Builders of food and drug machines want a servo motor that can sit in the open, among the product, and be hosed down with no guard over it. We supply such motors as components. We need a smooth stainless steel servo motor with a fixed lead that carries power and feedback together to a drive some metres away. It turns pulleys and couplings. It never holds a hanging load, so it needs no brake. Customers bolt it to aluminium or stainless frames.

| Need | Target or limit |
|---|---|
| Torque | 1.85 N m at standstill, 1.35 N m at 3,000 rpm (0.42 kW), 7.4 N m peak |
| Drive | 400 V three-phase, 560 V link, at most 7 A peak; two-wire digital feedback |
| Drive sockets | power: 4 poles at 7.62 mm; signal: 4 poles at 3.5 mm |
| Position | absolute over at least 1,000 turns, kept without power |
| Shaft load | 500 N across at mid-length of the shaft end, 150 N along it |
| Bearing life | 15,000 h at that load and 3,000 rpm |
| Surroundings | air to 40 °C, hot detergent jets, IP69K |
| Outside surface | Ra 0.8 µm or finer |
| Mounting face | IEC 60072: pilot 60 j6 x 2.5 mm, four M5 on a 75 mm circle |
| Shaft end | 14 k6 x 30 mm, smooth, M5 centre thread |
| Size | within 105 mm diameter; 250 mm behind the mounting face, lead fitting included |
| Mass | 7 kg without lead |
| Volume | 1,000 a year |
| Works cost | 700 euros with lead |

We are a small motor firm with our own lathes, mills, grinders, winding and assembly. Local suppliers offer castings, sheet metal, extrusions, forgings, mouldings in plastic and rubber, stampings, die-cut film, circuit boards, welding, plating and polishing, besides the usual catalogue parts.

The designer's answer:

**Getting the heat out of a smooth can**

The continuous torque is the hard part. There can be no fins and no fan, and stainless steel conducts badly. I expect about 31 W of copper loss at 1.85 N m. A plain body 87 mm across and 177 mm long has 0.048 m² of surface. At 8 W/m²K and 45 K above the air it sheds 0.048 x 8 x 45 = 17 W. The rest has to leave through the flange.

The cheap layout is a standard motor inside a stainless shroud. A 1 mm air gap round a stator 78 mm across and 95 mm long has a resistance of 0.001 / (0.03 x 0.0233) = 1.43 K/W, which adds 44 K at 31 W. That loses. So the stator is shrunk straight into the outer tube, and the winding is potted in epoxy so that little air lies between copper and wall.

The tube is 316 with a 4.5 mm wall at the stator. The stack is 95 mm long. With 75 mm the copper would lose 41 W, and on a stainless frame the winding would reach about 135 °C, with an encoder beside it that stands 120 °C. The longer stack needs less current for the same torque. Each turn grows from 191 to 231 mm, and the copper loses 41 x (231 / 191) x (75 / 95)² = 31 W. That costs 0.8 kg and makes a motor of about 6.7 kg, where the limit is 7. Another 5 mm would use up most of what is left. A thicker wall, 100 mm across outside, would carry heat better, but adds about 2.7 kg. I keep 87 mm, and the motor runs hot. In 40 °C air the case nears 90 °C on an aluminium frame and 100 °C on a stainless one, and about 65 °C is the limit for a brief touch. So a hot-surface sign stands on the tube in front of the rating label, and the manual warns to keep hands off until the motor has cooled. Whether that is enough with no guard must still be asked of the buyer.

The stator is 0.08 mm larger than its seat. For a 100 K rise the tube outgrows it by 4e-6 x 78 x 100 = 0.03 mm, so 0.05 mm of grip is left.

**Few ways in for water**

Front shield and tube could be one piece, with one seam less. That means starting from about 11 kg of solid bar for a piece that weighs about 2.5 kg. The cost aim decides for a shield from bar, a tube from hollow bar and a flat rear cover. Castings would need the same seats machined and the same polishing, and wax tooling on top, for 1,000 a year.

Four M3 rods inside the motor draw shield, tube and rear bearing carrier together, so no screw shows at the front seam. At 1.2 N m each pulls 1.2 / (0.2 x 0.003) = 2 kN. The carrier sits on an 8 mm ledge inside the tube. The cover's four M5 screws go into the same ledge, with a bonded seal under each head.

Metal stops hold each seam at 1 mm. A moulded FKM ring, 1.2 mm thick there, is squeezed 17% and swells nearly flush, so there is no groove for soil.

Behind the 7 mm flange the body narrows to a 55 mm neck, so that M5 bolts go in from behind. The neck's 5 mm blend ends at 32.5 mm radius, just where a 10 mm washer begins. The body's front shoulder is a shallow cone, which drains with the shaft up.

**Shaft and bearings**

The bearing centres lie 18 and 168 mm behind the mounting face. The 500 N acts 15 mm in front of it, so the front bearing sees 500 x 183 / 150 = 610 N and the rear one 110 N. A 6003, rated about 6.4 kN, would last (6,400 / 610)³ million turns, or 6,400 h. A 6004, at about 9.9 kN, gives 24,000 h and still fits in the neck with 6.5 mm of wall. With C3 clearance, the 150 N along the shaft and the 50 N of the rear spring are too small beside 610 N to shorten that. The 6004 locates the shaft. Shims picked at assembly take out its end play, and the outer ring is bonded. The rear 6201 slides against a wave spring of 50 N, since shaft and tube do not warm alike.

The shaft is 316. Bending is 500 x 15 / 269 = 28 MPa at the root of the 14 mm end. The front circlip groove has 500 x 26.6 / 673 = 20 MPa, times about 5 for its notch: 100 MPa, where 316 endures about 200. 316 does not harden, so the seal has a PTFE lip made for soft shafts. It runs on a 17 mm track, smaller than the bearing seat, so the bearing passes without touching it. The lip points outward, and a jet presses it on.

**Winding and magnets**

There are twelve teeth with one coil each, and eight poles. A distributed winding would span a whole pole and cross its neighbours at the ends, which costs length and copper. The stack is 271 sheets of 0.35 mm, with a 40 mm bore. The rotor is 39 mm across, so 0.5 mm of air is left all round.

With 82 turns a coil the flux linkage is estimated at 0.204 Wb. Torque is then 1.5 x 4 x 0.204 x 1.07 x √2 = 1.85 N m at 1.07 A. Hot, a phase has about 9.1 ohm, and 3 x 1.07² x 9.1 = 31 W. Peak torque needs about 4.5 A. With 50 turns that would be 7.4 A, over the drive's limit. At 3,000 rpm the winding induces about 315 V between lines, and needs about 335 V at 1.35 N m. A 560 V link gives 560 / √2 = 396 V.

Film liners and wedges insulate the slots, and a moulded star at each end carries the turns. A ring-shaped circuit board joins the coils, which avoids hand-laid splices.

The rotor carries 24 surface magnets on three packs, glued and wrapped in glass tape. Twelve slots and eight poles cog every 15 degrees, so each pack stands 5 degrees on from the last. Brass plates at both ends are drilled for balance.

The volume carries stamping dies for the two sheets and moulds for the star and the seam ring. Bearings, encoder, gland, plugs and cable are bought.

**Feedback and lead**

The encoder is an absolute unit of 18 bits and 4,096 turns, 36 mm across, on a taper in the shaft's rear end. It sends data over its two supply wires, so one 12 mm cable serves for everything. The gland sits 16 mm off centre, and the phase socket stands beside it on the connection ring, so no phase core crosses the shaft's end. The gland's spring fingers grip the braid all round. The cable's brake pair is cut back and sleeved in the gland. The winding's temperature sensor reports through the encoder.

**Order of assembly, and service**

The stator is wound and tested at high voltage while it can still be mended, then shrunk into the hot tube from the front and potted. The carrier is pressed in. The front bearing is bonded into the shield, the finished rotor is pressed into it, and the rods are screwed in. Then the tube slides over the rotor, guided by a mandrel through the carrier's open bore, because the magnets pull hard. Four flutes in the tube let a socket reach the rod nuts. Wave spring, encoder and plugs go in from the rear, and the cover last.

For service, four screws free the cover. Encoder and lead can then be changed. A burnt winding means a new tube and stator.

**Against the brief**

- Standstill torque: to be tested. I estimate 97 to 101 °C in the winding on an aluminium plate, and 94 to 101 °C at the encoder, whose limit is 120 °C. On a stainless frame the 95 K that 41 W would cause shrink with the loss, and the winding comes to 40 + 95 x 31 / 41 = 112 °C, with the encoder about as hot. Before release the motor must be run on a stainless frame at 1.85 N m.
- 1.35 N m at 3,000 rpm: to be tested on aluminium, missed by estimate on stainless. The copper loses about 18 W there and the longer iron 16.5 W. Under full shaft load the front bearing adds about 0.0015 x 610 x 0.01 x 314 = 3 W. By the same measure that makes 40 + 80 x 37.5 / 41 = 113 °C on aluminium, but 40 + 95 x 37.5 / 41 = 127 °C on stainless, over the encoder's limit of 120 °C. The seal's lip rubs too, and I have not counted that: on aluminium only 41 - 37.5 = 3.5 W is left for it. On stainless the encoder's own sensor will probably hold the torque lower. This is the main weak spot: all losses must fall below 41 x 80 / 95 = 34.5 W, say with thinner stator sheets, or the encoder must stand more heat. Then it must be run on both frames before release.
- 7.4 N m peak: to be tested; the current suffices by estimate, but whether it weakens the hot magnets must be worked out.
- Drive current: 4.5 A r.m.s. at peak torque by estimate, or 6.4 A at the crest, just within 7 A; to be tested.
- Feedback and drive sockets: met, with the two-wire encoder and plugs of 7.62 and 3.5 mm pitch.
- Position: 4,096 turns, met; that the count survives without power rests on the bought encoder, and is to be tested.
- Shaft load: met, about 100 MPa at the notched circlip groove, against 200; the 150 N passes through the shaft's collar one way and the front bearing's circlips the other.
- Bearing life: met by calculation, 24,000 h at the front; grease life at this heat is to be tested.
- Air at 40 °C: missed by estimate on stainless at 3,000 rpm, as above; otherwise to be tested with the torque run.
- IP69K: to be tested. There is no vent, so a hot motor under a cold hose pulls about 0.2 bar of vacuum on its seals. The soft shaft track may wear, and then needs a hard coating. Hot alkali attacks common FKM, so the seals must be proved in the detergent or changed.
- Ra 0.8: polished for it; to be measured.
- Mounting face and shaft end: met as drawn, with pilot 60 j6 x 2.5 mm, four holes for M5 bolts on 75 mm, and 14 k6 x 30 mm with M5 thread.
- Size: met, 91 mm across and 240 mm behind the face.
- Mass: about 6.7 kg by estimate, within 7 kg; to be weighed.
- Volume: the chosen processes suit it; our machine hours for 1,000 a year must be worked out.
- Cost: not costed; parts and hours must be priced before release. Hollow bar, bought encoder and gland, and single-tooth coils serve it.

With the shaft down, the flat back of the flange and the flat cover do not drain by themselves. That stays open: between the flat seats of bolts and screws, both faces must be given a slope.

design.py (build123d, millimetres) builds the pieces and their assembly, and ends with product, the parts list, where each made piece names the folder of its shop programs. Its other words: bodies: what moves as one, the first standing still; joins: how the copies of a body hold; joints: a tree, each at 0 in the pose drawn; cables: drawn only; order: each copy with the way it comes from, and how far; show: about six seconds of the product at work; stands: false if it is held, hung or bolted down; mounted: what a wall, door or bench holds; in_place: wound, tied or threaded where it sits; yearly: how many are made in a year; spec: the ratings, loads, sizes and flows of such a product; drives: what moves each axis; tools: tool points with their payload. Part 1 of 3:

FILE: design.py
"""Hygienic stainless servo motor: 400 V, 0.42 kW, 1.85 N m at standstill, 3000 rpm, with its fixed one-cable lead.

Motor pieces share one frame: z runs back from the mounting face, y points to the cable gland.
"""
import functools
import math

from build123d import *


# ---------------------------------------------------------------- housing
BODY_D = 87
LENGTH = 218  # mounting face to rear face
EDGE_R = 1.5  # outer edges are round, so that water runs off
LEAD_IN = 0.5
BREAK, TUBE_EDGE = 0.3, 0.2
FLANGE_D, FLANGE_T, FLANGE_EDGE_R = 91, 7, 0.8
PILOT_D, PILOT_H = 60, 2.5  # IEC 60072 B5 face, pilot 60 j6
RECESS_D, RECESS_Z = 50, 0.5  # in the pilot, so that a hub seats on the shaft's shoulder and touches nothing else
BOLT_CIRCLE, BOLT_HOLE = 75, 5.8  # four M5 bolts
NECK_D, NECK_BLEND = 55, 5
SHOULDER_Z, SHOULDER_RISE = 30.5, 4  # a shallow cone, which drains
TUBE_FROM, TUBE_TO = 34, 211.5
SEAM_GAP, SEAM_SEAL_T, SEAM_SEAL_D = 1, 1.2, 86.7  # each seal's tongue is squeezed 17%, and swells flush with the housing
LIP_BORE, LIP_H, RING_SEAT_D, BEAD_BORE, BEAD_H = 85.4, 0.8, 82, 83, 2.2  # its bead lies behind the tube's lip, squeezed 18% in a groove filled to 82%
FRONT_BORE, STATOR_D, SHOULDER_BORE, REAR_BORE = 78.5, 78, 76.5, 78  # the tube's steps; the stator goes in from the front
LEDGE_BORE, LEDGE_FROM, LEDGE_TO, UNDERCUT_W = 64, 167, 175, 6  # a ledge in the tube seats the carrier and takes the cover screws
SEAT_RELIEF_W = 2  # the wheel runs out in it
SPIGOT_PLAY, COVER_PLAY, LONG_LEAD_IN = 0.04, 0.3, 1.5  # only the front spigot centres a bearing
SPIGOT_TO = 41.5
HOLLOW_D, HOLLOW_Z = 63, 35  # the shield's hollow before the coil ends
COVER_FROM, COVER_T, COVER_RECESS_D = 207, 7, 62
SCREW_CIRCLE = 72  # four cover screws
TIE_CIRCLE, TIE_ANGLE, TIE_D, TIE_L, TIE_HOLE, LEDGE_HOLE = 71, 45, 3, 150, 3.4, 4.2  # four rods draw carrier, tube and shield together
BOLT_ANGLES, TIE_ANGLES = range(0, 360, 90), range(TIE_ANGLE, 360, 90)
TIE_GRIP, TIE_THREAD, TIE_DRILLED = 7.5, 8.5, 10.5  # depths in the shield
TIE_NUT_FLATS, TIE_NUT_H, SPANNER_D, SPANNER_FROM = 5.5, 2.4, 10, 178  # flutes in the tube's bore let a socket reach the nuts
COVER_SCREW_D, COVER_SCREW_L, COVER_SCREW_HOLE, NOTCH_W = 5, 50, 5.5, 6  # they pass the carrier in notches
SCREW_SEAL_D, SCREW_SEAL_BORE, SCREW_SEAL_T = 9, 5.7, 1
GLAND_OFFSET, GLAND_THREAD, GLAND_PITCH = 16, 20, 1.5
GLAND_D, GLAND_TOP_D, GLAND_H, GLAND_FLATS = 28, 26, 21, 26
GLAND_NECK_D, GLAND_NECK_H, GLAND_BORE, GLAND_SEAT_D, GLAND_SEAT_Z, GLAND_SEAL_T = 22, 12, 13, 17, 4, 1
FINGERS, FINGER_T, FINGER_L, FINGER_GRIP, GLAND_BRAID_L = 12, 0.2, 3, 0.2, 7  # the gland's contact spring, and the braid that is bared under it
LABEL_W, LABEL_H, LABEL_T, LABEL_Z, LABEL_ANGLE = 76, 38, 0.15, 168, 66
SIGN_W, SIGN_H, SIGN_Z = 30, 26, 134  # the hot-surface sign, in front of the label

# ---------------------------------------------------------------- bearings and seal
TRACK_D, SEAL_D, SEAL_W, SEAL_GRIP, THROAT_D = 17, 35, 7, 0.08, 32  # bearing, shim and circlip pass the lip's track without touching it
FRONT_BEARING, FRONT_BEARING_Z = (20, 42, 12), 12  # 6004, locates the shaft
REAR_BEARING, REAR_BEARING_Z = (12, 32, 10), 163  # 6201, slides against the wave spring
BORE_CLIP_T, BORE_GROOVE_D, BORE_GROOVE_W = 1.75, 44.5, 1.85  # DIN 472
SHAFT_CLIP_T, SHAFT_GROOVE_D, SHAFT_GROOVE_W = 1.2, 19, 1.3  # DIN 471
SPRING_CLIP_T, SPRING_GROOVE_D, SPRING_GROOVE_W = 1.2, 33.7, 1.3  # DIN 472
BORE_SHIM, SHAFT_SHIM, FLOAT_SHIM_T = (41.9, 30), (28, 20.1), 0.5  # DIN 988; their thickness is picked at assembly, so that neither ring of the front bearing floats
WAVE_D, WAVE_BORE, WAVE_T, WAVE_H = 31.6, 26.4, 0.4, 1.6  # 3.0 high when free, 50 N as fitted
SHIM_D, SHIM_BORE, SHIM_T = 31.9, 22, 0.3  # DIN 988
BEARING_GRIP, BEARING_PLAY = 0.01, 0.02  # k5 on the shaft, G7 in the bores
CARRIER_D, CARRIER_FROM, CARRIER_TO, CARRIER_GRIP, BOSS_D, BOSS_FROM = 77, 169, 179, 0.03, 37, 162
BORE_CLIP_Z, SHAFT_CLIP_Z = FRONT_BEARING_Z + FRONT_BEARING[2] + FLOAT_SHIM_T, FRONT_BEARING_Z - FLOAT_SHIM_T - SHAFT_CLIP_T
SPRING_Z = REAR_BEARING_Z + REAR_BEARING[2]
SPRING_CLIP_Z = SPRING_Z + WAVE_H + SHIM_T
BORE_GROOVE_Z, SPRING_GROOVE_Z = BORE_CLIP_Z + BORE_CLIP_T - BORE_GROOVE_W, SPRING_CLIP_Z + SPRING_CLIP_T - SPRING_GROOVE_W

# ---------------------------------------------------------------- stator
# 12 teeth, 8 poles, four coils a phase: 0.204 Wb with warm magnets, 6.7 ohm cold. 1.85 N m take 1.07 A and lose 31 W; 7.4 N m take 4.5 A.
# The rated 1.35 N m at 3000 rpm need 335 V and lose 18 W in copper, 16.5 W in iron and 3 W in the loaded front bearing, besides the seal's friction. In air at 40 C the winding reaches about 101 C at standstill on the rating plate of 254 x 254 x 6.35, and 112 C on a stainless frame; at 3000 rpm 113 and 127 C, before the seal's friction.
TEETH, TURNS, STATOR_BORE = 12, 82, 40
SHEET_T, SHEETS, STACK_FROM = 0.35, 271, 55
STACK_L = SHEETS * SHEET_T
STACK_TO = STACK_FROM + STACK_L
STATOR_GRIP = 0.08  # in the ground tube, which grows 0.03 more than the stack when hot; when cold, 115 MPa in the tube and 275 at the sheets' holes
TOOTH_PITCH = 360 / TEETH
TOOTH_W, SLOT_TOP, SLOT_FLOOR, SLOT_MOUTH, SLOT_R = 5.4, 21.5, 32, 2.4, 0.5  # top and floor lie along the slot
LINER_T, LINER_R, CUFF = 0.25, 0.35, 3  # the liner covers floor, flanks and the backs of the tips, and stands out by its cuff at both ends
WEDGE_W, WEDGE_T, WEDGE_R = 5, 0.35, 1  # closes the slot behind the liner's lips
LINER_L = STACK_L + 2 * CUFF
SADDLE_T, SADDLE_FROM, SADDLE_TO, CHEEK_T, CHEEK_H, DRAFT = 1, 22.1, 32.5, 1.2, 8.5, 1
WALL_H, EAR_W, EAR_T, PEG_D, PEG_L = 11.5, 4.4, 1.5, 3.3, 2.5  # the insulator's outer wall, and the pegs that locate it in the yoke
SADDLE_R = TOOTH_W / 2 + LINER_T
NEEDLE_GAP, WIRE_D, COIL_END = 1.7, 0.5, (29.5, 3.8)  # the winder's needle is 1.4 wide. COIL_END: where the two wire ends rise, along and beside the tooth
RING_D, RING_BORE, RING_T, COIL_HOLE, PIN_HOLE, SENSOR_HOLE = 66.5, 43, 1.6, 0.8, 1.4, 4
RING_Z = STACK_TO + WALL_H
SENSOR_R, SENSOR_ANGLE, SENSOR_WAY = 25, -30, 7  # where no link of the ring passes; it has a hole of its own in the carrier
SENSOR_D, SENSOR_L, SENSOR_Z, SENSOR_SLEEVE_T, SENSOR_SLEEVE_L = 2.5, 5, 155.8, 0.5, 26
POTTING_FROM, POTTING_TO, POTTING_LEAD_IN = 42.5, 166, 3

# ---------------------------------------------------------------- rotor
SHAFT_END_D, SHAFT_END_L, END_THREAD, END_THREAD_L = 14, 30, 5, 12.5  # IEC 60072 shaft end 14 k6 x 30, DIN 332 centre M5
SEAL_LEAD_IN, TRACK_TO = 0.8, 8.3
COLLAR_D, REAR_ABUTMENT_D, SHAFT_TO = 24, 17, 175
RELIEF_W, RELIEF_DEPTH = 1.3, 0.2
TAPER_D, TAPER_END_D, TAPER_L, ENCODER_THREAD, ENCODER_THREAD_L = 8, 5.5, 7.5, 3, 8.5  # the encoder's 1:3 cone
KEY_W, KEY_L, KEYSEAT_DEPTH, KEYWAY_TO, KEYWAY_R = 4, 20, 2.5, 11.8, 0.25  # DIN 6885 A
POLES, PACKS, SKEW = 8, 3, 5  # each pack stands 5 degrees on from the last, which cancels the cogging
CORE_SHEET_T, PACK_SHEETS = 0.5, 63  # packs are stacked to their length, within half a sheet
PACK_L = PACK_SHEETS * CORE_SHEET_T
CORE_TO = STACK_FROM + PACKS * PACK_L
KEY_ANGLES = [(k - 1) * (3 * 360 / POLES - SKEW) for k in range(PACKS)]  # each key fills its pack's only keyway, and the three stand round the shaft: 5 g mm are left at each plate
CORE_D, CORE_BORE, CORE_PLAY, RIB_W, RIB_H = 33, 20, 0.04, 1.4, 0.7
MAGNET_T, MAGNET_EDGE, MAGNET_W, MAGNET_L = 2.7, 1, 11.2, 31  # magnetic gap 0.8; shorter than the shortest pack
WRAP_D = 39
PLATE_D, PLATE_T, REAR_PLATE_BORE, PLATE_GRIP = 37, 4, 19, 0.05  # the front plate slides on like the packs; the rear one is shrunk on a short seat of its own
CORE_SEAT_D, PLATE_SEAT_D = CORE_BORE - CORE_PLAY, REAR_PLATE_BORE + PLATE_GRIP
PLATE_SEAT_FROM, PLATE_SEAT_TO = CORE_TO - 1, CORE_TO + PLATE_T + 1

# ---------------------------------------------------------------- encoder and wiring
ENCODER_D, ENCODER_FROM, ENCODER_BOARD_Z, ENCODER_TO, ENCODER_SHAFT_TO = 36, 181, 193, 200, 197
WING_R, WING_W, WING_T, WING_SCREW_D, WING_SCREW_L, ENCODER_SCREW_L = 26, 12, 0.3, 3, 8, 35
WING_ANGLES = (90, 270)
SOCKET_R, SOCKET_ANGLES, SOCKET_Z, PLUG_H = 13.5, (230, 270), 196, 5  # data, thermistor
EARTH_R, EARTH_ANGLE, EARTH_HEADING, EARTH_SCREW_D, EARTH_SCREW_L, WASHER_T, LOCK_WASHER_T = 27, 205, 100, 4, 10, 0.8, 0.9
LUG_T, LUG_BARREL_D, LUG_FROM, LUG_TO = 0.75, 3.8, 6, 13
PHASE_R, PHASE_ANGLE, PHASE_PITCH = 24, 15, 5.7  # the phases' socket stands on the connection ring, beside the gland, so that no core crosses the shaft's end
PHASE_BODY, PHASE_NOSE, PHASE_SOCKET_H, PHASE_NOSE_L, PHASE_PLUG_H = (7, 18.5), (4.9, 16.4), 20, 9, 10
PIN_D, CONTACT_D, CONTACT_L, CRIMP_L, LATCH_W, LATCH_T, BARB = 1.1, 2.8, 15, 6, 4, 1, 0.6
WINDOW, WINDOW_R = (9.4, 21), 3  # for that socket, in the carrier
CROSSING_Z, SIGNAL_CROSSING_Z = 203.5, 206
CORE_WIRE_D, PAIR_WIRE_D, SENSOR_WIRE_D = 2.2, 1.3, 0.9

ROLL = 11
CAP_D, CAP_FROM, CAP_L, CAP_RIB, CAP_ANGLE = 16, 3, 40, 11, -20
CAP_GRIP = 0.08  # as it sits stretched on the shaft
CABLE_D, JACKET_FROM, IN_JACKET = 12, LENGTH + GLAND_SEAT_Z + 1, 3
LOOP = [(-2, -236, 61), (5, -266, 64), (15, -303, 72), (28, -341, 86), (44, -367, 102), (61, -379, 117), (81, -381, 132), (100, -373, 144), (120, -355, 154),
        (145, -320, 160), (173, -267, 161), (199, -212, 158), (224, -161, 150), (245, -119, 137), (263, -93, 121), (280, -81, 98), (297, -84, 72)]
COIL_AT, COIL_START, COIL_STEP = (195, -140), 14, -30
COIL = [  # radius and height, one row a turn, from the tie on
    (121, 45), (119, 33), (124, 41), (130, 34), (126, 27), (113, 20), (113, 12), (118, 10), (131, 7), (142, 7), (142, 7), (130, 7),
    (117, 8), (111, 15), (118, 11), (132, 9), (132, 13), (125, 20), (121, 26), (124, 24), (133, 20), (145, 19), (144, 19), (128, 21),
    (127, 16), (129, 7), (141, 17), (153, 27), (153, 33), (143, 40), (141, 44), (139, 45), (152, 46), (175, 46), (175, 46), (154, 46),
    (136, 38), (134, 43), (139, 40), (144, 37), (139, 33), (131, 33), (131, 35), (130, 35), (136, 36), (151, 36), (149, 35), (135, 35),
    (127, 29), (125, 18), (128, 20), (145, 12), (148, 7), (140, 7), (129, 7), (130, 7), (152, 7), (168, 7), (167, 7), (151, 8),
    (143, 13), (151, 8), (161, 7), (178, 7), (185, 7), (177, 8), (164, 7), (151, 17), (151, 26), (164, 36), (163, 38), (147, 32),
    (139, 25), (140, 26), (154, 20), (161, 14), (159, 15), (150, 17), (138, 19), (143, 7), (164, 12), (173, 18), (163, 21), (160, 28),
    (148, 34), (146, 37), (154, 34), (165, 26), (167, 24), (161, 26), (151, 19), (149, 30), (168, 33), (181, 28), (178, 23), (167, 17),
    (152, 22), (153, 26), (169, 36)]
TAIL = [(273, -305, 50), (240, -312, 54), (207, -302, 57)]
TAIL_AT, TAIL_R, TAIL_END = (306.5, -129, 58), 200, 104  # the last arc; places on it are named by the cable's heading
SLEEVE_ARC, SHORT_MARKER, LONG_MARKER = 6, (117, 7), (128, 14)  # degrees of that arc
BRAID_D, BRAID_BORE, BRAID_L, CLAMP_AT, CLAMP_W, BAND_T, TONGUE_W, SHIELD_PLATE_T = 10, 8.6, 25, 17, 9, 0.6, 6, 1
POWER_AT, POWER_HEADING, POWER_PITCH, POWER_H, POWER_BACK = (100, -113, 53), 66, 7.62, 12, 17
ENTRY_Z, WELL_DEPTH, TERMINAL_D, TERMINAL_L = 4.5, 2.4, 2.5, 4
SIGNAL_AT, SIGNAL_HEADING, SIGNAL_PITCH, SIGNAL_H, SIGNAL_BACK = (85.5, -55, 52.5), 62, 3.5, 10, 12
HOSE_FROM, HOSE_TO, HOSE_D, HOSE_BORE = (101.5, -142, 70), (84, -99, 74), 6, 3.2  # two sleeves side by side, one on each pair
BUNDLE = [(117, 8), (143, 12), (153, 21), (149, 35), (120, 48)]  # the outer strands under the tie
STRAP_W, STRAP_T, STRAP_HEAD, STRAP_END, STRAP_SKEW = 9, 1.6, (130, 54), (243, 85), 5

BASE = (Align.CENTER, Align.CENTER, Align.MIN)


def polar(radius, angle, z=0):
    return Vector(radius * math.cos(math.radians(angle)), radius * math.sin(math.radians(angle)), z)


def section(corners, plane=Plane.XZ):
    """A closed outline; a third number rounds its corner."""
    with BuildSketch(plane) as sketch:
        Polygon(*[corner[:2] for corner in corners], align=None)
        for x, y, radius in [corner for corner in corners if len(corner) == 3]:
            fillet(sketch.vertices().sort_by_distance((x, y, 0))[0], radius)
    return sketch.sketch


def annulus(outer, inner, z=0):
    with BuildSketch(Plane.XY.offset(z)) as sketch:
        Circle(outer / 2)
        Circle(inner / 2, mode=Mode.SUBTRACT)
    return sketch.sketch


def drilled(d, core, thread, depth):
    """Half section of a blind tapped hole that goes down from z = 0, with the drill's point."""
    return [(0, 0), (d / 2, 0), (d / 2, -thread), (core / 2, -thread), (core / 2, -depth), (0, -depth - 0.18 * core)]


# ================================================================ housing
FRONT_SPIGOT_R, REAR_SPIGOT_R = (FRONT_BORE - SPIGOT_PLAY) / 2, (RING_SEAT_D - COVER_PLAY) / 2
SHIELD_SEAT_R, CARRIER_SEAT_R = ((bearing[1] + BEARING_PLAY) / 2 for bearing in (FRONT_BEARING, REAR_BEARING))
SHIELD_PILOT = [(PILOT_D / 2 - LEAD_IN, -PILOT_H), (PILOT_D / 2, LEAD_IN - PILOT_H), (PILOT_D / 2, 0, 0.4), (FLANGE_D / 2, 0, FLANGE_EDGE_R)]
SHIELD_NECK = [(FLANGE_D / 2, FLANGE_T, FLANGE_EDGE_R), (NECK_D / 2, FLANGE_T, NECK_BLEND), (NECK_D / 2, SHOULDER_Z - SHOULDER_RISE, NECK_BLEND), (BODY_D / 2, SHOULDER_Z, EDGE_R)]
SHIELD_SPIGOT = [(BODY_D / 2, TUBE_FROM - SEAM_GAP), (RING_SEAT_D / 2, TUBE_FROM - SEAM_GAP), (RING_SEAT_D / 2, TUBE_FROM + LIP_H), (FRONT_SPIGOT_R, TUBE_FROM + LIP_H),
                 (FRONT_SPIGOT_R, SPIGOT_TO - LONG_LEAD_IN), (FRONT_SPIGOT_R - LEAD_IN, SPIGOT_TO)]
SHIELD_SEAL_BORE = [(RECESS_D / 2 + 1.5, -PILOT_H), (RECESS_D / 2, RECESS_Z, 1), (SEAL_D / 2 + BREAK, RECESS_Z), (SEAL_D / 2, RECESS_Z + 1), (SEAL_D / 2, RECESS_Z + SEAL_W), (THROAT_D / 2, RECESS_Z + SEAL_W)]
SHIELD_BEARING_BORE = [(HOLLOW_D / 2, SPIGOT_TO), (HOLLOW_D / 2, HOLLOW_Z, 2), (SHIELD_SEAT_R + LEAD_IN, BORE_CLIP_Z + 6.5), (SHIELD_SEAT_R, BORE_CLIP_Z + 5.5),
                       (SHIELD_SEAT_R, FRONT_BEARING_Z), (THROAT_D / 2, FRONT_BEARING_Z)]


def make_front_shield():
    with BuildPart() as shield:
        revolve(section([(0, -PILOT_H), *SHIELD_PILOT, *SHIELD_NECK, *SHIELD_SPIGOT, (0, SPIGOT_TO)]), Axis.Z)
        revolve(section([(0, -PILOT_H), *SHIELD_SEAL_BORE, *SHIELD_BEARING_BORE[::-1], (0, SPIGOT_TO)]), Axis.Z, mode=Mode.SUBTRACT)
        extrude(annulus(BORE_GROOVE_D, THROAT_D, BORE_GROOVE_Z), BORE_GROOVE_W, mode=Mode.SUBTRACT)
        with BuildSketch():
            with PolarLocations(BOLT_CIRCLE / 2, 4):
                Circle(BOLT_HOLE / 2)
        extrude(amount=FLANGE_T, mode=Mode.SUBTRACT)
        tapped = revolve(section(drilled(TIE_D, 2.5, TIE_THREAD, TIE_DRILLED)), Axis.Z, mode=Mode.PRIVATE)
        with Locations((0, 0, SPIGOT_TO)), PolarLocations(TIE_CIRCLE / 2, 4, TIE_ANGLE):
            add(tapped, mode=Mode.SUBTRACT)
    return shield.part


TUBE_FRONT = [(LIP_BORE / 2, TUBE_FROM), (LIP_BORE / 2, TUBE_FROM + LIP_H), (FRONT_BORE / 2 + LEAD_IN, TUBE_FROM + LIP_H), (FRONT_BORE / 2, TUBE_FROM + LIP_H + LEAD_IN),
              (FRONT_BORE / 2, POTTING_FROM - 0.8), (STATOR_D / 2, POTTING_FROM), (STATOR_D / 2, STACK_TO), (SHOULDER_BORE / 2, STACK_TO), (SHOULDER_BORE / 2, LEDGE_FROM), (LEDGE_BORE / 2, LEDGE_FROM)]
TUBE_REAR = [(LIP_BORE / 2, TUBE_TO), (LIP_BORE / 2, TUBE_TO - LIP_H), (RING_SEAT_D / 2 + BREAK, TUBE_TO - LIP_H), (RING_SEAT_D / 2, TUBE_TO - LIP_H - BREAK), (RING_SEAT_D / 2, COVER_FROM),
             (REAR_BORE / 2 + TUBE_EDGE, COVER_FROM), (REAR_BORE / 2, COVER_FROM - TUBE_EDGE), (REAR_BORE / 2, LEDGE_TO), (LEDGE_BORE / 2 + LEAD_IN, LEDGE_TO), (LEDGE_BORE / 2, LEDGE_TO - LEAD_IN)]
TUBE_GROOVES = [(STATOR_D / 2 + RELIEF_DEPTH, STACK_TO - SEAT_RELIEF_W, STACK_TO), (STATOR_D / 2, LEDGE_FROM - UNDERCUT_W, LEDGE_FROM)]  # the wheel's run-out, and the taps'


def make_housing_tube():
    with BuildPart() as tube:
        with Locations((0, 0, TUBE_FROM)):
            Cylinder(BODY_D / 2, TUBE_TO - TUBE_FROM, align=BASE)
        chamfer(tube.edges().filter_by(GeomType.CIRCLE), TUBE_EDGE)
        revolve(section([(0, TUBE_FROM), *TUBE_FRONT, *TUBE_REAR[::-1], (0, TUBE_TO)]), Axis.Z, mode=Mode.SUBTRACT)
        for radius, start, end in TUBE_GROOVES:
            extrude(annulus(2 * radius, LEDGE_BORE, start), end - start, mode=Mode.SUBTRACT)
        with BuildSketch(Plane.XY.offset(LEDGE_FROM)):
            with PolarLocations(TIE_CIRCLE / 2, 4, TIE_ANGLE):
                Circle(LEDGE_HOLE / 2)
            with PolarLocations(SCREW_CIRCLE / 2, 4):
                Circle(COVER_SCREW_D / 2)
        extrude(amount=LEDGE_TO - LEDGE_FROM, mode=Mode.SUBTRACT)
        with Locations((0, 0, SPANNER_FROM)), PolarLocations(TIE_CIRCLE / 2, 4, TIE_ANGLE):
            Cylinder(SPANNER_D / 2, TUBE_TO - SPANNER_FROM, align=BASE, mode=Mode.SUBTRACT)
    return tube.part


COVER_SPIGOT = [(REAR_SPIGOT_R - LEAD_IN, COVER_FROM), (REAR_SPIGOT_R, COVER_FROM + LONG_LEAD_IN), (REAR_SPIGOT_R, TUBE_TO + SEAM_GAP), (BODY_D / 2, TUBE_TO + SEAM_GAP)]
COVER_RECESS = [(COVER_RECESS_D / 2 + LEAD_IN, COVER_FROM), (COVER_RECESS_D / 2, COVER_FROM + LEAD_IN), (COVER_RECESS_D / 2, LENGTH - COVER_T, 1), (0, LENGTH - COVER_T)]


def make_rear_cover():
    with BuildPart() as cover:
        revolve(section([(0, COVER_FROM), *COVER_SPIGOT, (BODY_D / 2, LENGTH, EDGE_R), (0, LENGTH)]), Axis.Z)
        revolve(section([(0, COVER_FROM), *COVER_RECESS]), Axis.Z, mode=Mode.SUBTRACT)
        with Locations((0, 0, LENGTH)):
            with PolarLocations(SCREW_CIRCLE / 2, 4):
                Hole(COVER_SCREW_HOLE / 2, LENGTH - COVER_FROM)
            with Locations((0, GLAND_OFFSET)):
                Hole(GLAND_THREAD / 2, COVER_T)
    return cover.part


CARRIER_SPIGOT_R = (LEDGE_BORE + CARRIER_GRIP) / 2
CARRIER_OUTSIDE = [(BOSS_D / 2 - LEAD_IN, BOSS_FROM), (BOSS_D / 2, BOSS_FROM + LEAD_IN), (BOSS_D / 2, CARRIER_FROM, 0.4), (CARRIER_SPIGOT_R - LEAD_IN, CARRIER_FROM), (CARRIER_SPIGOT_R, CARRIER_FROM + 1),
                   (CARRIER_SPIGOT_R, LEDGE_TO), (CARRIER_D / 2 - LEAD_IN, LEDGE_TO), (CARRIER_D / 2, LEDGE_TO + LEAD_IN), (CARRIER_D / 2, CARRIER_TO - TUBE_EDGE), (CARRIER_D / 2 - TUBE_EDGE, CARRIER_TO)]
CARRIER_INSIDE = [(CARRIER_SEAT_R + LEAD_IN, BOSS_FROM), (CARRIER_SEAT_R, BOSS_FROM + 1), (CARRIER_SEAT_R, CARRIER_TO - LEAD_IN), (CARRIER_SEAT_R + LEAD_IN, CARRIER_TO)]


def make_bearing_carrier():  # of chromium steel, which grows with heat as the bearing does
    with BuildPart() as carrier:
        revolve(section([*CARRIER_OUTSIDE, *CARRIER_INSIDE[::-1]]), Axis.Z)
        extrude(annulus(SPRING_GROOVE_D, SHIM_BORE, SPRING_GROOVE_Z), SPRING_GROOVE_W, mode=Mode.SUBTRACT)
        with BuildSketch(Plane.XY.offset(CARRIER_FROM)):
            with PolarLocations(PHASE_R, 1, PHASE_ANGLE):
                RectangleRounded(*WINDOW, WINDOW_R)
            with Locations(polar(SENSOR_R, SENSOR_ANGLE)):
                Circle(SENSOR_WAY / 2)
            with PolarLocations(TIE_CIRCLE / 2, 4, TIE_ANGLE):
                Circle(TIE_HOLE / 2)
            with PolarLocations((SCREW_CIRCLE + NOTCH_W) / 2, 4):
                SlotCenterToCenter(NOTCH_W, NOTCH_W)
            with PolarLocations(WING_R, 2, WING_ANGLES[0]):
                Circle(WING_SCREW_D / 2)
            with Locations(polar(EARTH_R, EARTH_ANGLE)):
                Circle(EARTH_SCREW_D / 2)
        extrude(amount=CARRIER_TO - CARRIER_FROM, mode=Mode.SUBTRACT)
    return carrier.part


def make_housing_seal():
    """As moulded: the tongue fills the seam, and the bead locks it behind the tube's lip."""
    inner, outer, slope = BEAD_BORE / 2, LIP_BORE / 2, 0.25
    with BuildPart() as ring:
        revolve(section([(inner, 0), (SEAM_SEAL_D / 2, 0), (SEAM_SEAL_D / 2, SEAM_SEAL_T), (outer, SEAM_SEAL_T), (outer - slope, BEAD_H), (inner + slope, BEAD_H), (inner, SEAM_SEAL_T)]), Axis.Z)
    return ring.part


def make_rating_label():
    with BuildPart() as label:
        extrude(annulus(BODY_D + 2 * LABEL_T, BODY_D), LABEL_H)
        with BuildSketch(Plane.YZ):
            with Locations((0, LABEL_H / 2)):
                RectangleRounded(BODY_D * math.sin(LABEL_W / BODY_D), LABEL_H - 0.1, 1.5)
        extrude(amount=BODY_D, mode=Mode.INTERSECT)
    return label.part


def make_warning_sign():
    with BuildPart() as sign:
        extrude(annulus(BODY_D + 2 * LABEL_T, BODY_D), SIGN_H)
        extrude(section([(-SIGN_W / 2, 0.1, 2), (SIGN_W / 2, 0.1, 2), (0, SIGN_H, 2)], Plane.YZ), BODY_D, dir=(1, 0, 0), mode=Mode.INTERSECT)
    return sign.part


# ================================================================ stator
HALF_PITCH = math.radians(TOOTH_PITCH / 2)
TOOTH_ANGLES = [(k + 0.5) * TOOTH_PITCH for k in range(TEETH)]


def both_sides(half):
    return [*half, *[(c[0], -c[1], *c[2:]) for c in half[::-1]]]


def slot_corners(inset, radius):
    """The top and floor corners on the -y side of a slot that lies along +x, inset from the iron."""
    return [(x, (TOOTH_W / 2 + inset) / math.cos(HALF_PITCH) - x * math.tan(HALF_PITCH), radius) for x in (SLOT_TOP + inset, SLOT_FLOOR - inset)]


SLOT = both_sides([(STATOR_BORE / 2 - 1, -SLOT_MOUTH / 2), (SLOT_TOP, -SLOT_MOUTH / 2, BREAK), *slot_corners(0, SLOT_R)])


def stator_face():
    slot = section(SLOT, Plane.XY)
    with BuildSketch() as face:
        Circle((STATOR_D + STATOR_GRIP) / 2)
        Circle(STATOR_BORE / 2, mode=Mode.SUBTRACT)
        with PolarLocations(0, TEETH):
            add(slot, mode=Mode.SUBTRACT)
        with PolarLocations(TIE_CIRCLE / 2, TEETH, TOOTH_ANGLES[0]):  # for tie rods and pegs: closed, and behind every tooth, so that the yoke stays whole and the phases are alike
            Circle(TIE_HOLE / 2, mode=Mode.SUBTRACT)
    return face.sketch


def make_stator_lamination():
    with BuildPart() as lamination:
        extrude(stator_face(), SHEET_T, dir=(0, 0, 1))
    return lamination.part


def liner_side(inset):
    return both_sides([(SLOT_TOP + inset, -NEEDLE_GAP / 2), *slot_corners(inset, LINER_R + LINER_T - inset)])


@functools.cache
def make_slot_liner():
    with BuildPart() as liner:
        extrude(section([*liner_side(0), *liner_side(LINER_T)[::-1]], Plane.XY), LINER_L, dir=(0, 0, 1))
    return liner.part


@functools.cache
def make_slot_wedge():
    with BuildPart() as wedge:
        with BuildSketch(Plane.YZ.offset(SLOT_TOP + LINER_T)):
            RectangleRounded(WEDGE_W, LINER_L, WEDGE_R, align=(Align.CENTER, Align.MIN))
        extrude(amount=WEDGE_T)
    return wedge.part


def arch(inset, x):
    """Across a saddle: drafted flanks between the liners' cuffs, and a round back for the turns."""
    foot = TOOTH_W / 2 - inset
    with BuildSketch(Plane.YZ.offset(x)) as sketch:
        with Locations((0, CUFF)):
            Circle(SADDLE_R - inset)
        Rectangle(TOOTH_W + 1, CUFF, align=(Align.CENTER, Align.MIN))
        Trapezoid(2 * foot, 2 * CHEEK_H, 90 - DRAFT, align=(Align.CENTER, Align.MIN), mode=Mode.INTERSECT)
    return sketch.sketch


def saddle_hollows():
    """The rooms under the insulator's saddles."""
    with BuildPart() as hollow:
        with BuildSketch():
            with Locations(((SADDLE_FROM + SADDLE_TO) / 2, 0)):
                Rectangle(SADDLE_TO - SADDLE_FROM - 0.4, TOOTH_W)
        extrude(amount=CHEEK_H, taper=DRAFT)
        extrude(arch(SADDLE_T, 0), STATOR_D, dir=(1, 0, 0), mode=Mode.INTERSECT)
    return [place * hollow.part for place in PolarLocations(0, TEETH)]


@functools.cache
def insulator_outside():
    lean, ear = WALL_H * math.tan(math.radians(DRAFT)), (TIE_CIRCLE + EAR_W) / 2
    with BuildPart() as saddle:
        with BuildSketch():  # cheek and wall keep the turns on the tooth
            with Locations((SADDLE_FROM - CHEEK_T / 2, 0)):
                Rectangle(CHEEK_T, TOOTH_W - 0.6)
        extrude(amount=CHEEK_H, taper=DRAFT)
        extrude(arch(0, SADDLE_FROM - CHEEK_T / 2), SADDLE_TO - SADDLE_FROM + CHEEK_T, dir=(1, 0, 0))
    with BuildPart() as peg:
        Cylinder(PEG_D / 2, PEG_L, align=(Align.CENTER, Align.CENTER, Align.MAX))
        chamfer(peg.edges().sort_by(Axis.Z)[0], LEAD_IN)
    with BuildPart() as insulator:
        revolve(section([(SADDLE_TO, 0), (SADDLE_TO + CHEEK_T, 0), (SADDLE_TO + CHEEK_T - lean, WALL_H), (SADDLE_TO + lean, WALL_H)]), Axis.Z)
        with PolarLocations(0, TEETH):
            add(saddle.part)
        with PolarLocations(ear, 4):
            Box(ear - SADDLE_TO - 0.2, EAR_W, EAR_T, align=(Align.MAX, Align.CENTER, Align.MIN))
        with PolarLocations(TIE_CIRCLE / 2, 4):
            add(peg.part)
    return insulator.part


@functools.cache
def make_tooth_insulator():
    """One star for each end of the stack."""
    with BuildPart() as insulator:
        add(insulator_outside())
        add(saddle_hollows(), mode=Mode.SUBTRACT)
    return insulator.part


@functools.cache
def make_coil():
    inner, floor = SADDLE_FROM + 0.1, SLOT_FLOOR - LINER_T - 0.1
    outer, last = (floor - SADDLE_R * math.sin(HALF_PITCH)) / math.cos(HALF_PITCH), floor * math.cos(HALF_PITCH) + NEEDLE_GAP / 2 * math.sin(HALF_PITCH)
    side = [(inner, SADDLE_R), (outer, SADDLE_R, WIRE_D), *[(x, x * math.tan(HALF_PITCH) - NEEDLE_GAP / 2 / math.cos(HALF_PITCH)) for x in (last, inner)]]
    middle, top = STACK_L / 2, STACK_L + CUFF
    with BuildPart() as coil:
        extrude(section(side, Plane.XY.offset(middle)), top - middle, dir=(0, 0, 1))
        mirror(about=Plane.XZ)
        revolve(section(side, Plane.XY.offset(top)), Axis((0, 0, top), (1, 0, 0)), 180)
        mirror(about=Plane.XY.offset(middle))
        with Locations(*[(COIL_END[0], way * COIL_END[1], top + SADDLE_R) for way in (-1, 1)]):  # the wire's ends go through the connection ring
            Cylinder(WIRE_D / 2, WALL_H + RING_T + 1 - CUFF - SADDLE_R, align=BASE)
    return coil.part


COIL_PADS = [[Vector(COIL_END[0], way * COIL_END[1]).rotate(Axis.Z, angle) for way in (-1, 1)] for angle in TOOTH_ANGLES]  # start, finish
LINER_PLACES = [Pos(0, 0, STACK_FROM - CUFF) * Rot(0, 0, k * TOOTH_PITCH) for k in range(TEETH)]
COIL_PLACES = [Pos(0, 0, STACK_FROM) * Rot(0, 0, angle) for angle in TOOTH_ANGLES]
INSULATOR_PLACES = [COIL_PLACES[0] * end for end in (Rot(180, 0, 0), Pos(0, 0, STACK_L))]
PHASE_PLACE = Location(polar(PHASE_R, PHASE_ANGLE, RING_Z + RING_T), PHASE_ANGLE)
PHASE_POLES = [(0, (k - 1) * PHASE_PITCH) for k in range(3)]  # U, V, W
PIN_PLACES = [PHASE_PLACE * Pos(pole) for pole in PHASE_POLES]
SENSOR_PLACE = Location(polar(SENSOR_R, SENSOR_ANGLE, SENSOR_Z), SENSOR_ANGLE)


def make_connection_ring():
    with BuildPart() as ring:
        with BuildSketch():
            add(annulus(RING_D, RING_BORE))
            with Locations(*[pad for pads in COIL_PADS for pad in pads]):
                Circle(COIL_HOLE / 2, mode=Mode.SUBTRACT)
            with Locations(*[(place.position.X, place.position.Y) for place in PIN_PLACES]):
                Circle(PIN_HOLE / 2, mode=Mode.SUBTRACT)
            with Locations(polar(SENSOR_R, SENSOR_ANGLE)):
                Circle(SENSOR_HOLE / 2, mode=Mode.SUBTRACT)
        extrude(amount=RING_T)
    return ring.part


def make_thermistor():
    with BuildPart() as bead:
        Cylinder(SENSOR_D / 2, SENSOR_L, align=BASE)
        fillet(bead.edges().sort_by(Axis.Z)[0], 1)
    return bead.part


def sensor_sleeve_outside():
    r = SENSOR_D / 2 + SENSOR_SLEEVE_T
    return section([(0, -SENSOR_SLEEVE_T), (r, -SENSOR_SLEEVE_T, 1 + SENSOR_SLEEVE_T), (r, SENSOR_SLEEVE_L), (0, SENSOR_SLEEVE_L)])


def make_sensor_sleeve():
    """Shut at its tip, and unbroken through resin, ring and carrier: it parts the sensor's circuit from the winding."""
    with BuildPart() as sleeve:
        revolve(sensor_sleeve_outside(), Axis.Z)
        revolve(section([(0, 0), (SENSOR_D / 2, 0, 1), (SENSOR_D / 2, SENSOR_SLEEVE_L), (0, SENSOR_SLEEVE_L)]), Axis.Z, mode=Mode.SUBTRACT)
    return sleeve.part


def phase_nose(play):
    """Across the plug's nose; a rib lets it in one way round only."""
    with BuildSketch(Plane.XY.offset(PHASE_SOCKET_H - PHASE_NOSE_L)) as nose:
        Rectangle(PHASE_NOSE[0] + play, PHASE_NOSE[1] + play)
        with Locations((PHASE_NOSE[0] / 2, PHASE_PITCH)):
            Rectangle(1 + play, 1.5 + play)
    return nose.sketch


def make_phase_socket():
    side, top = PHASE_BODY[0] / 2, PHASE_SOCKET_H
    with BuildPart() as socket:
        Box(*PHASE_BODY, top, align=BASE)
        extrude(phase_nose(0.1), PHASE_NOSE_L, mode=Mode.SUBTRACT)
        with Locations(*PHASE_POLES):
            Cylinder(PIN_D / 2, top, align=BASE, mode=Mode.SUBTRACT)
        extrude(section([(side, top - 2), (side + BARB, top - 2), (side + BARB, top - 1.6), (side, top)]), LATCH_W / 2, both=True)  # the catch
    return socket.part


def make_phase_pin():
    with BuildPart() as pin:
        with Locations((0, 0, -RING_T - 1)):
            Cylinder(PIN_D / 2, RING_T + PHASE_SOCKET_H - 1, align=BASE)
        chamfer(pin.edges().sort_by(Axis.Z)[-1], BREAK)
    return pin.part


def make_phase_plug():
    side, foot, top = PHASE_BODY[0] / 2, PHASE_SOCKET_H, PHASE_SOCKET_H + PHASE_PLUG_H
    arm, hook = side + BARB + 0.1, foot - 2.1
    with BuildPart() as plug:
        extrude(phase_nose(0), PHASE_NOSE_L)
        chamfer(plug.faces().sort_by(Axis.Z)[0].edges(), BREAK)
        with Locations((0, 0, foot)):
            Box(*PHASE_BODY, PHASE_PLUG_H, align=BASE)
        with Locations(*PHASE_POLES):
            Cylinder(CONTACT_D / 2, top, align=BASE, mode=Mode.SUBTRACT)
        extrude(section([(side, top), (side, top - 1.5), (arm, top - 1.5), (arm, hook), (side + 0.1, hook), (side + 0.1, hook - 0.4), (arm, hook - 1.4), (arm + LATCH_T, hook - 1.4), (arm + LATCH_T, top)]),
                LATCH_W / 2, both=True)  # the latch
    return plug.part


CONTACT_Z = PHASE_SOCKET_H - PHASE_NOSE_L + 1


def make_phase_contact():  # its spring fingers are left off
    with BuildPart() as contact:
        extrude(annulus(CONTACT_D, PIN_D, CONTACT_Z), CONTACT_L)
        with Locations((0, 0, CONTACT_Z + CONTACT_L)):
            Hole(CORE_WIRE_D / 2 + 0.05, CRIMP_L)
    return contact.part


def make_potting():
    """Cast under vacuum in the tube, round a bore mandrel and four bars that keep the tie rods' ways open. The mandrel leaves a lead-in for the rotor."""
    bore, seat, shoulder, undercut = STATOR_BORE / 2, STATOR_D / 2, SHOULDER_BORE / 2, LEDGE_FROM - UNDERCUT_W
    embedded = ((insulator_outside(), INSULATOR_PLACES), (make_slot_liner(), LINER_PLACES), (make_slot_wedge(), LINER_PLACES), (make_coil(), COIL_PLACES), (make_phase_pin(), PIN_PLACES))
    with BuildPart() as potting:
        revolve(section([(bore, POTTING_TO), (bore, POTTING_FROM + POTTING_LEAD_IN), (bore + 1, POTTING_FROM), (seat, POTTING_FROM), (seat, STACK_TO), (shoulder, STACK_TO),
                         (shoulder, undercut), (seat, undercut), (seat, POTTING_TO)]), Axis.Z)
        extrude(Pos(0, 0, STACK_FROM) * stator_face(), STACK_L, dir=(0, 0, 1), mode=Mode.SUBTRACT)
        with PolarLocations(TIE_CIRCLE / 2, 4, TIE_ANGLE):
            Cylinder(TIE_HOLE / 2, LEDGE_FROM, align=BASE, mode=Mode.SUBTRACT)
        extrude(annulus(RING_D, RING_BORE, RING_Z), RING_T, mode=Mode.SUBTRACT)
        for piece, places in embedded:
            add([place * piece for place in places], mode=Mode.SUBTRACT)
        with Locations(PHASE_PLACE):
            Box(*PHASE_BODY, PHASE_SOCKET_H, align=BASE, mode=Mode.SUBTRACT)
        revolve(SENSOR_PLACE * sensor_sleeve_outside(), Axis(SENSOR_PLACE.position, (0, 0, 1)), mode=Mode.SUBTRACT)
    return potting.solids().sort_by(SortBy.VOLUME)[-1]  # it doesn't reach under the saddles, nor between two pegs


# ================================================================ rotor
FRONT_SEAT_R, REAR_SEAT_R = (FRONT_BEARING[0] + BEARING_GRIP) / 2, (REAR_BEARING[0] + BEARING_GRIP) / 2
COLLAR_FROM, COLLAR_TO = FRONT_BEARING_Z + FRONT_BEARING[2], STACK_FROM - PLATE_T
SHAFT_FRONT = [(SHAFT_END_D / 2 - LEAD_IN, -SHAFT_END_L), (SHAFT_END_D / 2, LEAD_IN - SHAFT_END_L), (SHAFT_END_D / 2, 0, 0.4), (TRACK_D / 2 - BREAK, 0), (TRACK_D / 2, SEAL_LEAD_IN), (TRACK_D / 2, TRACK_TO),
               (FRONT_SEAT_R - BREAK, TRACK_TO), (FRONT_SEAT_R, TRACK_TO + LEAD_IN), (FRONT_SEAT_R, COLLAR_FROM), (COLLAR_D / 2 - BREAK, COLLAR_FROM), (COLLAR_D / 2, COLLAR_FROM + BREAK)]
SHAFT_REAR = [(REAR_SEAT_R - LEAD_IN, SHAFT_TO), (REAR_SEAT_R, SHAFT_TO - 1), (REAR_SEAT_R, REAR_BEARING_Z), (REAR_ABUTMENT_D / 2, REAR_BEARING_Z), (REAR_ABUTMENT_D / 2, PLATE_SEAT_TO + 1, 0.4),
              (PLATE_SEAT_D / 2 - BREAK, PLATE_SEAT_TO + 1), (PLATE_SEAT_D / 2, PLATE_SEAT_TO), (PLATE_SEAT_D / 2, PLATE_SEAT_FROM), (CORE_SEAT_D / 2, PLATE_SEAT_FROM - 1),
              (CORE_SEAT_D / 2, COLLAR_TO), (COLLAR_D / 2, COLLAR_TO)]
END_DRILLED, ENCODER_DRILLED, END_SINK_D = END_THREAD_L + 3.5, TAPER_L + ENCODER_THREAD_L + 2.5, 7
RELIEFS = [(TRACK_D / 2, TRACK_TO - RELIEF_W), (FRONT_SEAT_R, COLLAR_FROM - RELIEF_W), (CORE_SEAT_D / 2, COLLAR_TO), (REAR_SEAT_R, REAR_BEARING_Z)]  # the wheel runs out in them
KEY_ZS = [STACK_FROM + (k + 0.5) * PACK_L for k in range(PACKS)]
KEY_PLACES = [Location(polar(CORE_SEAT_D / 2 - KEYSEAT_DEPTH, angle, z), angle) * Rot(0, 90, 0) for angle, z in zip(KEY_ANGLES, KEY_ZS)]


def make_shaft():
    with BuildPart() as shaft:
        revolve(section([(0, -SHAFT_END_L), *SHAFT_FRONT, *SHAFT_REAR[::-1], (0, SHAFT_TO)]), Axis.Z)
        extrude(annulus(COLLAR_D, SHAFT_GROOVE_D, SHAFT_CLIP_Z), SHAFT_GROOVE_W, mode=Mode.SUBTRACT)
        for radius, z in RELIEFS:
            extrude(annulus(COLLAR_D, 2 * (radius - RELIEF_DEPTH), z), RELIEF_W, mode=Mode.SUBTRACT)
        revolve(section([(r, -SHAFT_END_L - z) for r, z in drilled(END_THREAD, 4.2, END_THREAD_L, END_DRILLED)]), Axis.Z, mode=Mode.SUBTRACT)
        with Locations((0, 0, -SHAFT_END_L)):  # 60 degree centre
            Cone(END_SINK_D / 2, 0, END_SINK_D / 2 * math.sqrt(3), align=BASE, mode=Mode.SUBTRACT)
        revolve(section([(r, SHAFT_TO + z) for r, z in drilled(ENCODER_THREAD, 2.5, TAPER_L + ENCODER_THREAD_L, ENCODER_DRILLED)]), Axis.Z, mode=Mode.SUBTRACT)
        with Locations((0, 0, SHAFT_TO - TAPER_L)):
            Cone(TAPER_END_D / 2, TAPER_D / 2, TAPER_L, align=BASE, mode=Mode.SUBTRACT)
        for place in KEY_PLACES:
            with BuildSketch(place):
                SlotOverall(KEY_L, KEY_W)
            extrude(amount=KEY_W, mode=Mode.SUBTRACT)
    return shaft.part


def make_key():
    with BuildPart() as key:
        with BuildSketch():
            SlotOverall(KEY_L, KEY_W)
        extrude(amount=KEY_W)
        chamfer(key.faces().sort_by(Axis.Z)[0].edges() + key.faces().sort_by(Axis.Z)[-1].edges(), 0.2)
    return key.part


def core_rim(z=0):
    """The rotor core's outline; the ribs locate the magnets."""
    with BuildSketch(Plane.XY.offset(z)) as rim:
        Circle(CORE_D / 2)
        with PolarLocations(CORE_D / 2, POLES, 180 / POLES):
            RectangleRounded(2 * RIB_H, RIB_W, BREAK)
    return rim.sketch


def make_rotor_lamination():
    with BuildPart() as lamination:
        extrude(core_rim(), CORE_SHEET_T)
        with BuildSketch():
            Circle(CORE_BORE / 2)
            with Locations((KEYWAY_TO - KEY_W / 2, 0)):
                RectangleRounded(KEY_W, KEY_W + CORE_PLAY, KEYWAY_R)
        extrude(amount=CORE_SHEET_T, mode=Mode.SUBTRACT)
    return lamination.part


@functools.cache
def make_magnet():
    foot, edge = (math.sqrt(r**2 - (MAGNET_W / 2) ** 2) for r in (CORE_D / 2, CORE_D / 2 + MAGNET_EDGE))
    with BuildPart() as magnet:
        with BuildSketch():
            with BuildLine():
                ThreePointArc((foot, MAGNET_W / 2), (CORE_D / 2, 0), (foot, -MAGNET_W / 2))
                Line((foot, -MAGNET_W / 2), (edge, -MAGNET_W / 2))
                ThreePointArc((edge, -MAGNET_W / 2), (CORE_D / 2 + MAGNET_T, 0), (edge, MAGNET_W / 2))  # the crown makes the field nearly a sine
                Line((edge, MAGNET_W / 2), (foot, MAGNET_W / 2))
            make_face()
        extrude(amount=MAGNET_L, dir=(0, 0, 1))
    return magnet.part


PACK_PLACES = [Pos(0, 0, STACK_FROM + k * PACK_L) * Rot(0, 0, angle) for k, angle in enumerate(KEY_ANGLES)]
MAGNET_PLACES = [pack * Pos(0, 0, (PACK_L - MAGNET_L) / 2) * Rot(0, 0, k * 360 / POLES) for pack in PACK_PLACES for k in range(POLES)]


def make_rotor_wrap():
    """Glass tape over the magnets; its resin fills the valleys and the gaps between them."""
    magnet = make_magnet()
    with BuildPart() as wrap:
        with Locations((0, 0, STACK_FROM)):
            Cylinder(WRAP_D / 2, PACKS * PACK_L, align=BASE)
        for pack in PACK_PLACES:
            extrude(pack * core_rim(), PACK_L, mode=Mode.SUBTRACT)
        add([place * magnet for place in MAGNET_PLACES], mode=Mode.SUBTRACT)
    return wrap.part


def balancing_plate(bore):  # the trim holes, which are drilled in the finished rotor and differ from one to the next, are left off
    with BuildPart() as plate:
        extrude(annulus(PLATE_D, bore), PLATE_T)
        chamfer(plate.edges().filter_by(GeomType.CIRCLE), LEAD_IN)
    return plate.part


def make_balancing_plate():
    return balancing_plate(CORE_BORE)


def make_rear_balancing_plate():
    return balancing_plate(REAR_PLATE_BORE)


def make_shaft_cap():
    """Oval, since the same cap fits keyed shafts."""
    with BuildPart() as cap:
        with BuildSketch():
            with Locations(((CAP_RIB - CAP_D / 2) / 2, 0)):
                Ellipse((CAP_RIB + CAP_D / 2) / 2, CAP_D / 2, rotation=180)
        extrude(amount=CAP_L)
        revolve(section([(0, 0), (CAP_RIB + 1, 0), (CAP_RIB + 1, CAP_L - 6, 5), (CAP_D / 2 - 2, CAP_L, 4), (0, CAP_L)]), Axis.Z, mode=Mode.INTERSECT)
        Cylinder((SHAFT_END_D - CAP_GRIP) / 2, CAP_L - 3, align=BASE, mode=Mode.SUBTRACT)
        Box(CAP_RIB - 1.5, 5, CAP_L - 8, align=(Align.MIN, Align.CENTER, Align.MIN), mode=Mode.SUBTRACT)
    return cap.part


# ================================================================ bearings, rings and seals
def races(bore, outside, width):
    """Radii of the two rings' lands, of the balls' circle and of a ball."""
    high = (outside - bore) / 2
    return bore / 2 + 0.32 * high, outside / 2 - 0.28 * high, (bore + outside) / 4, 0.28 * high


def inner_ring(bore, outside, width):
    land, _, pitch, ball = races(bore, outside, width)
    with BuildPart() as ring:
        revolve(section([(bore / 2, 0, 0.6), (land, 0), (land, width), (bore / 2, width, 0.6)]), Axis.Z)
        with Locations((0, 0, width / 2)):
            Torus(pitch, ball + 0.02, mode=Mode.SUBTRACT)
    return ring.part


def outer_ring(bore, outside, width):
    inner, land, pitch, ball = races(bore, outside, width)
    with BuildPart() as ring:
        revolve(section([(inner + 0.03, 0.3), (land, 0.3), (land, 0), (outside / 2, 0, 0.6), (outside / 2, width, 0.6), (land, width), (land, width - 0.3), (inner + 0.03, width - 0.3),
                         (inner + 0.03, width - 1.3), (land, width - 1.3), (land, 1.3), (inner + 0.03, 1.3)]), Axis.Z)
        with Locations((0, 0, width / 2)):
            Torus(pitch, ball)
    return ring.part


def make_front_bearing_inner_ring():
    return inner_ring(*FRONT_BEARING)


def make_front_bearing_outer_ring():
    return outer_ring(*FRONT_BEARING)


def make_rear_bearing_inner_ring():
    return inner_ring(*REAR_BEARING)


def make_rear_bearing_outer_ring():
    return outer_ring(*REAR_BEARING)

def internal_circlip(groove, thickness, lug, back, gap):
    outer, hole = groove / 2, 2.5
    reach, across = outer - lug + hole, gap / 2 + hole
    turn = math.asin(across / reach)
    with BuildPart() as ring:
        with BuildSketch() as flat:
            Circle(outer + back)
            with Locations((0, -0.2 * back)):
                Circle(outer - 0.8 * back, mode=Mode.SUBTRACT)
            with Locations(Rot(0, 0, math.degrees(turn)) * Pos(-gap / 4, -outer)):
                Rectangle(2 * hole + gap / 2, 2 * lug)
            mirror(about=Plane.YZ)
            Circle(outer, mode=Mode.INTERSECT)
            Rectangle(gap, 2 * outer, align=(Align.CENTER, Align.MAX), mode=Mode.SUBTRACT)
            fillet(flat.vertices(), 0.2 * back)
            with Locations(*[(side * across, -reach * math.cos(turn)) for side in (-1, 1)]):
                Circle(hole / 2, mode=Mode.SUBTRACT)
        extrude(amount=thickness)
    return ring.part


def make_bore_circlip():
    return internal_circlip(BORE_GROOVE_D, BORE_CLIP_T, 5.9, 4.1, 7.1)


def make_spring_circlip():
    return internal_circlip(SPRING_GROOVE_D, SPRING_CLIP_T, 5.4, 3.2, 6.6)


def make_shaft_circlip():
    inner, lug, back, hole, wide, gap = SHAFT_GROOVE_D / 2, 4, 2.6, 2, 4, 3.6
    across = (gap + wide) / 2
    with BuildPart() as ring:
        with BuildSketch() as flat:
            with Locations((0, 0.2 * back)):
                Circle(inner + 0.8 * back)
            with Locations((-across, -0.6 * inner), (across, -0.6 * inner)):
                Rectangle(wide, inner + lug, align=(Align.CENTER, Align.MAX))
            Circle(inner + lug, mode=Mode.INTERSECT)
            Circle(inner, mode=Mode.SUBTRACT)
            Rectangle(gap, inner + 2 * lug, align=(Align.CENTER, Align.MAX), mode=Mode.SUBTRACT)
            fillet(flat.vertices(), 0.15 * back)
            with Locations(*[(side * across, -math.sqrt((inner + lug - hole) ** 2 - across**2)) for side in (-1, 1)]):
                Circle(hole / 2, mode=Mode.SUBTRACT)
        extrude(amount=SHAFT_CLIP_T)
    return ring.part


def make_wave_spring():
    wave = (WAVE_H - WAVE_T) / 2
    rims = [Edge.make_spline([polar(d / 2, a, wave + wave * math.cos(math.radians(3 * a))) for a in range(0, 360, 10)], periodic=True) for d in (WAVE_BORE, WAVE_D)]
    with BuildPart() as spring:
        extrude(Face.make_surface_from_curves(*rims), WAVE_T, dir=(0, 0, 1))
    return spring.part


def shim_ring(outer, inner, thickness):
    with BuildPart() as shim:
        extrude(annulus(outer, inner), thickness)
    return shim.part


def make_spring_shim():
    return shim_ring(SHIM_D, SHIM_BORE, SHIM_T)


def make_bore_shim():
    return shim_ring(*BORE_SHIM, FLOAT_SHIM_T)


def make_shaft_shim():
    return shim_ring(*SHAFT_SHIM, FLOAT_SHIM_T)


def make_shaft_seal():  # the lip points outward, so that a water jet presses it on; drawn as it sits on the shaft, in one with its case
    r, out = TRACK_D / 2, (SEAL_D + SEAL_GRIP) / 2
    with BuildPart() as seal:
        revolve(section([(r + 1.5, 0), (out, 0), (out, SEAL_W - LEAD_IN), (out - LEAD_IN, SEAL_W), (r + 1.2, SEAL_W), (r, SEAL_W - 1.5), (r, 3.8), (r + 0.8, 3.8), (r + 0.8, 5.2), (r + 1.5, 6)]), Axis.Z)
    return seal.part


def make_screw_seal():
    with BuildPart() as seal:
        extrude(annulus(SCREW_SEAL_D, SCREW_SEAL_BORE), SCREW_SEAL_T)
        chamfer(seal.edges().filter_by(GeomType.CIRCLE).group_by(Axis.Z)[-1].sort_by(SortBy.RADIUS)[-1], 0.4)
    return seal.part


# ================================================================ screws
def shank(d, length):
    return section([(0, 0), (0, -length), (0.38 * d, -length), (d / 2, 0.12 * d - length), (d / 2, 0)])


def cap_screw(d, length):
    head, key = {3: (5.5, 2.5), 4: (7, 3)}[d]
    with BuildPart() as screw:
        Cylinder(head / 2, d, align=BASE)
        chamfer(screw.edges().sort_by(Axis.Z)[-1], 0.1 * d)
        with BuildSketch(Plane.XY.offset(d)):
            RegularPolygon(key / 2, 6, major_radius=False)
        extrude(amount=-0.55 * d, mode=Mode.SUBTRACT)
        revolve(shank(d, length), Axis.Z)
    return screw.part


def make_tie_rod():
    with BuildPart() as rod:
        revolve(shank(TIE_D, TIE_L), Axis.Z)
    return rod.part


def make_tie_nut():
    flat, corner = TIE_NUT_FLATS / 2, 0.6 * TIE_NUT_FLATS
    with BuildPart() as nut:
        with BuildSketch():
            RegularPolygon(flat, 6, major_radius=False)
        extrude(amount=TIE_NUT_H)
        revolve(section([(TIE_D / 2, 0), (flat - 0.05, 0), (corner, 0.4), (corner, TIE_NUT_H - 0.4), (flat - 0.05, TIE_NUT_H), (TIE_D / 2, TIE_NUT_H)]), Axis.Z, mode=Mode.INTERSECT)
    return nut.part


def make_wing_screw():
    return cap_screw(WING_SCREW_D, WING_SCREW_L)


def make_encoder_screw():
    return cap_screw(ENCODER_THREAD, ENCODER_SCREW_L)


def make_earth_screw():
    return cap_screw(EARTH_SCREW_D, EARTH_SCREW_L)


def make_cover_screw():
    flats, high = 8, 3.5
    with BuildPart() as screw:
        with BuildSketch():
            RegularPolygon(flats / 2, 6, major_radius=False)
        extrude(amount=high)
        revolve(section([(0, 0), (0.6 * flats, 0), (0.6 * flats, high - 0.6), (0.48 * flats, high), (0, high)]), Axis.Z, mode=Mode.INTERSECT)
        revolve(shank(COVER_SCREW_D, COVER_SCREW_L), Axis.Z)
    return screw.part


def make_washer():
    with BuildPart() as washer:
        extrude(annulus(9, 4.3), WASHER_T)
    return washer.part


def make_lock_washer():  # pressed flat; 1.8 high when free
    with BuildPart() as washer:
        extrude(annulus(7.6, 4.6), LOCK_WASHER_T)
        with Locations(Location((3.8, 0, LOCK_WASHER_T / 2), (30, 0, 0))):
            Box(3.8, 0.3, 4 * LOCK_WASHER_T, mode=Mode.SUBTRACT)
    return washer.part


# ================================================================ encoder
def socket_window(z):
    with BuildSketch(Plane.XY.offset(z)) as window:
        with Locations(Rot(0, 0, sum(SOCKET_ANGLES) / 2) * Pos(ENCODER_D / 2, 0)):
            Rectangle(ENCODER_D / 2 + 0.5, ENCODER_D)
    return window.sketch


def make_encoder_housing():
    r = ENCODER_D / 2
    with BuildPart() as housing:
        revolve(section([(TAPER_D / 2 + 0.03, ENCODER_FROM), (r - LEAD_IN, ENCODER_FROM), (r, ENCODER_FROM + LEAD_IN), (r, ENCODER_BOARD_Z), (r - 1.5, ENCODER_BOARD_Z),
                         (r - 1.5, ENCODER_FROM + 2), (7, ENCODER_FROM + 2), (7, ENCODER_FROM + 8), (TAPER_D / 2 + 0.03, ENCODER_FROM + 8)]), Axis.Z)
    return housing.part
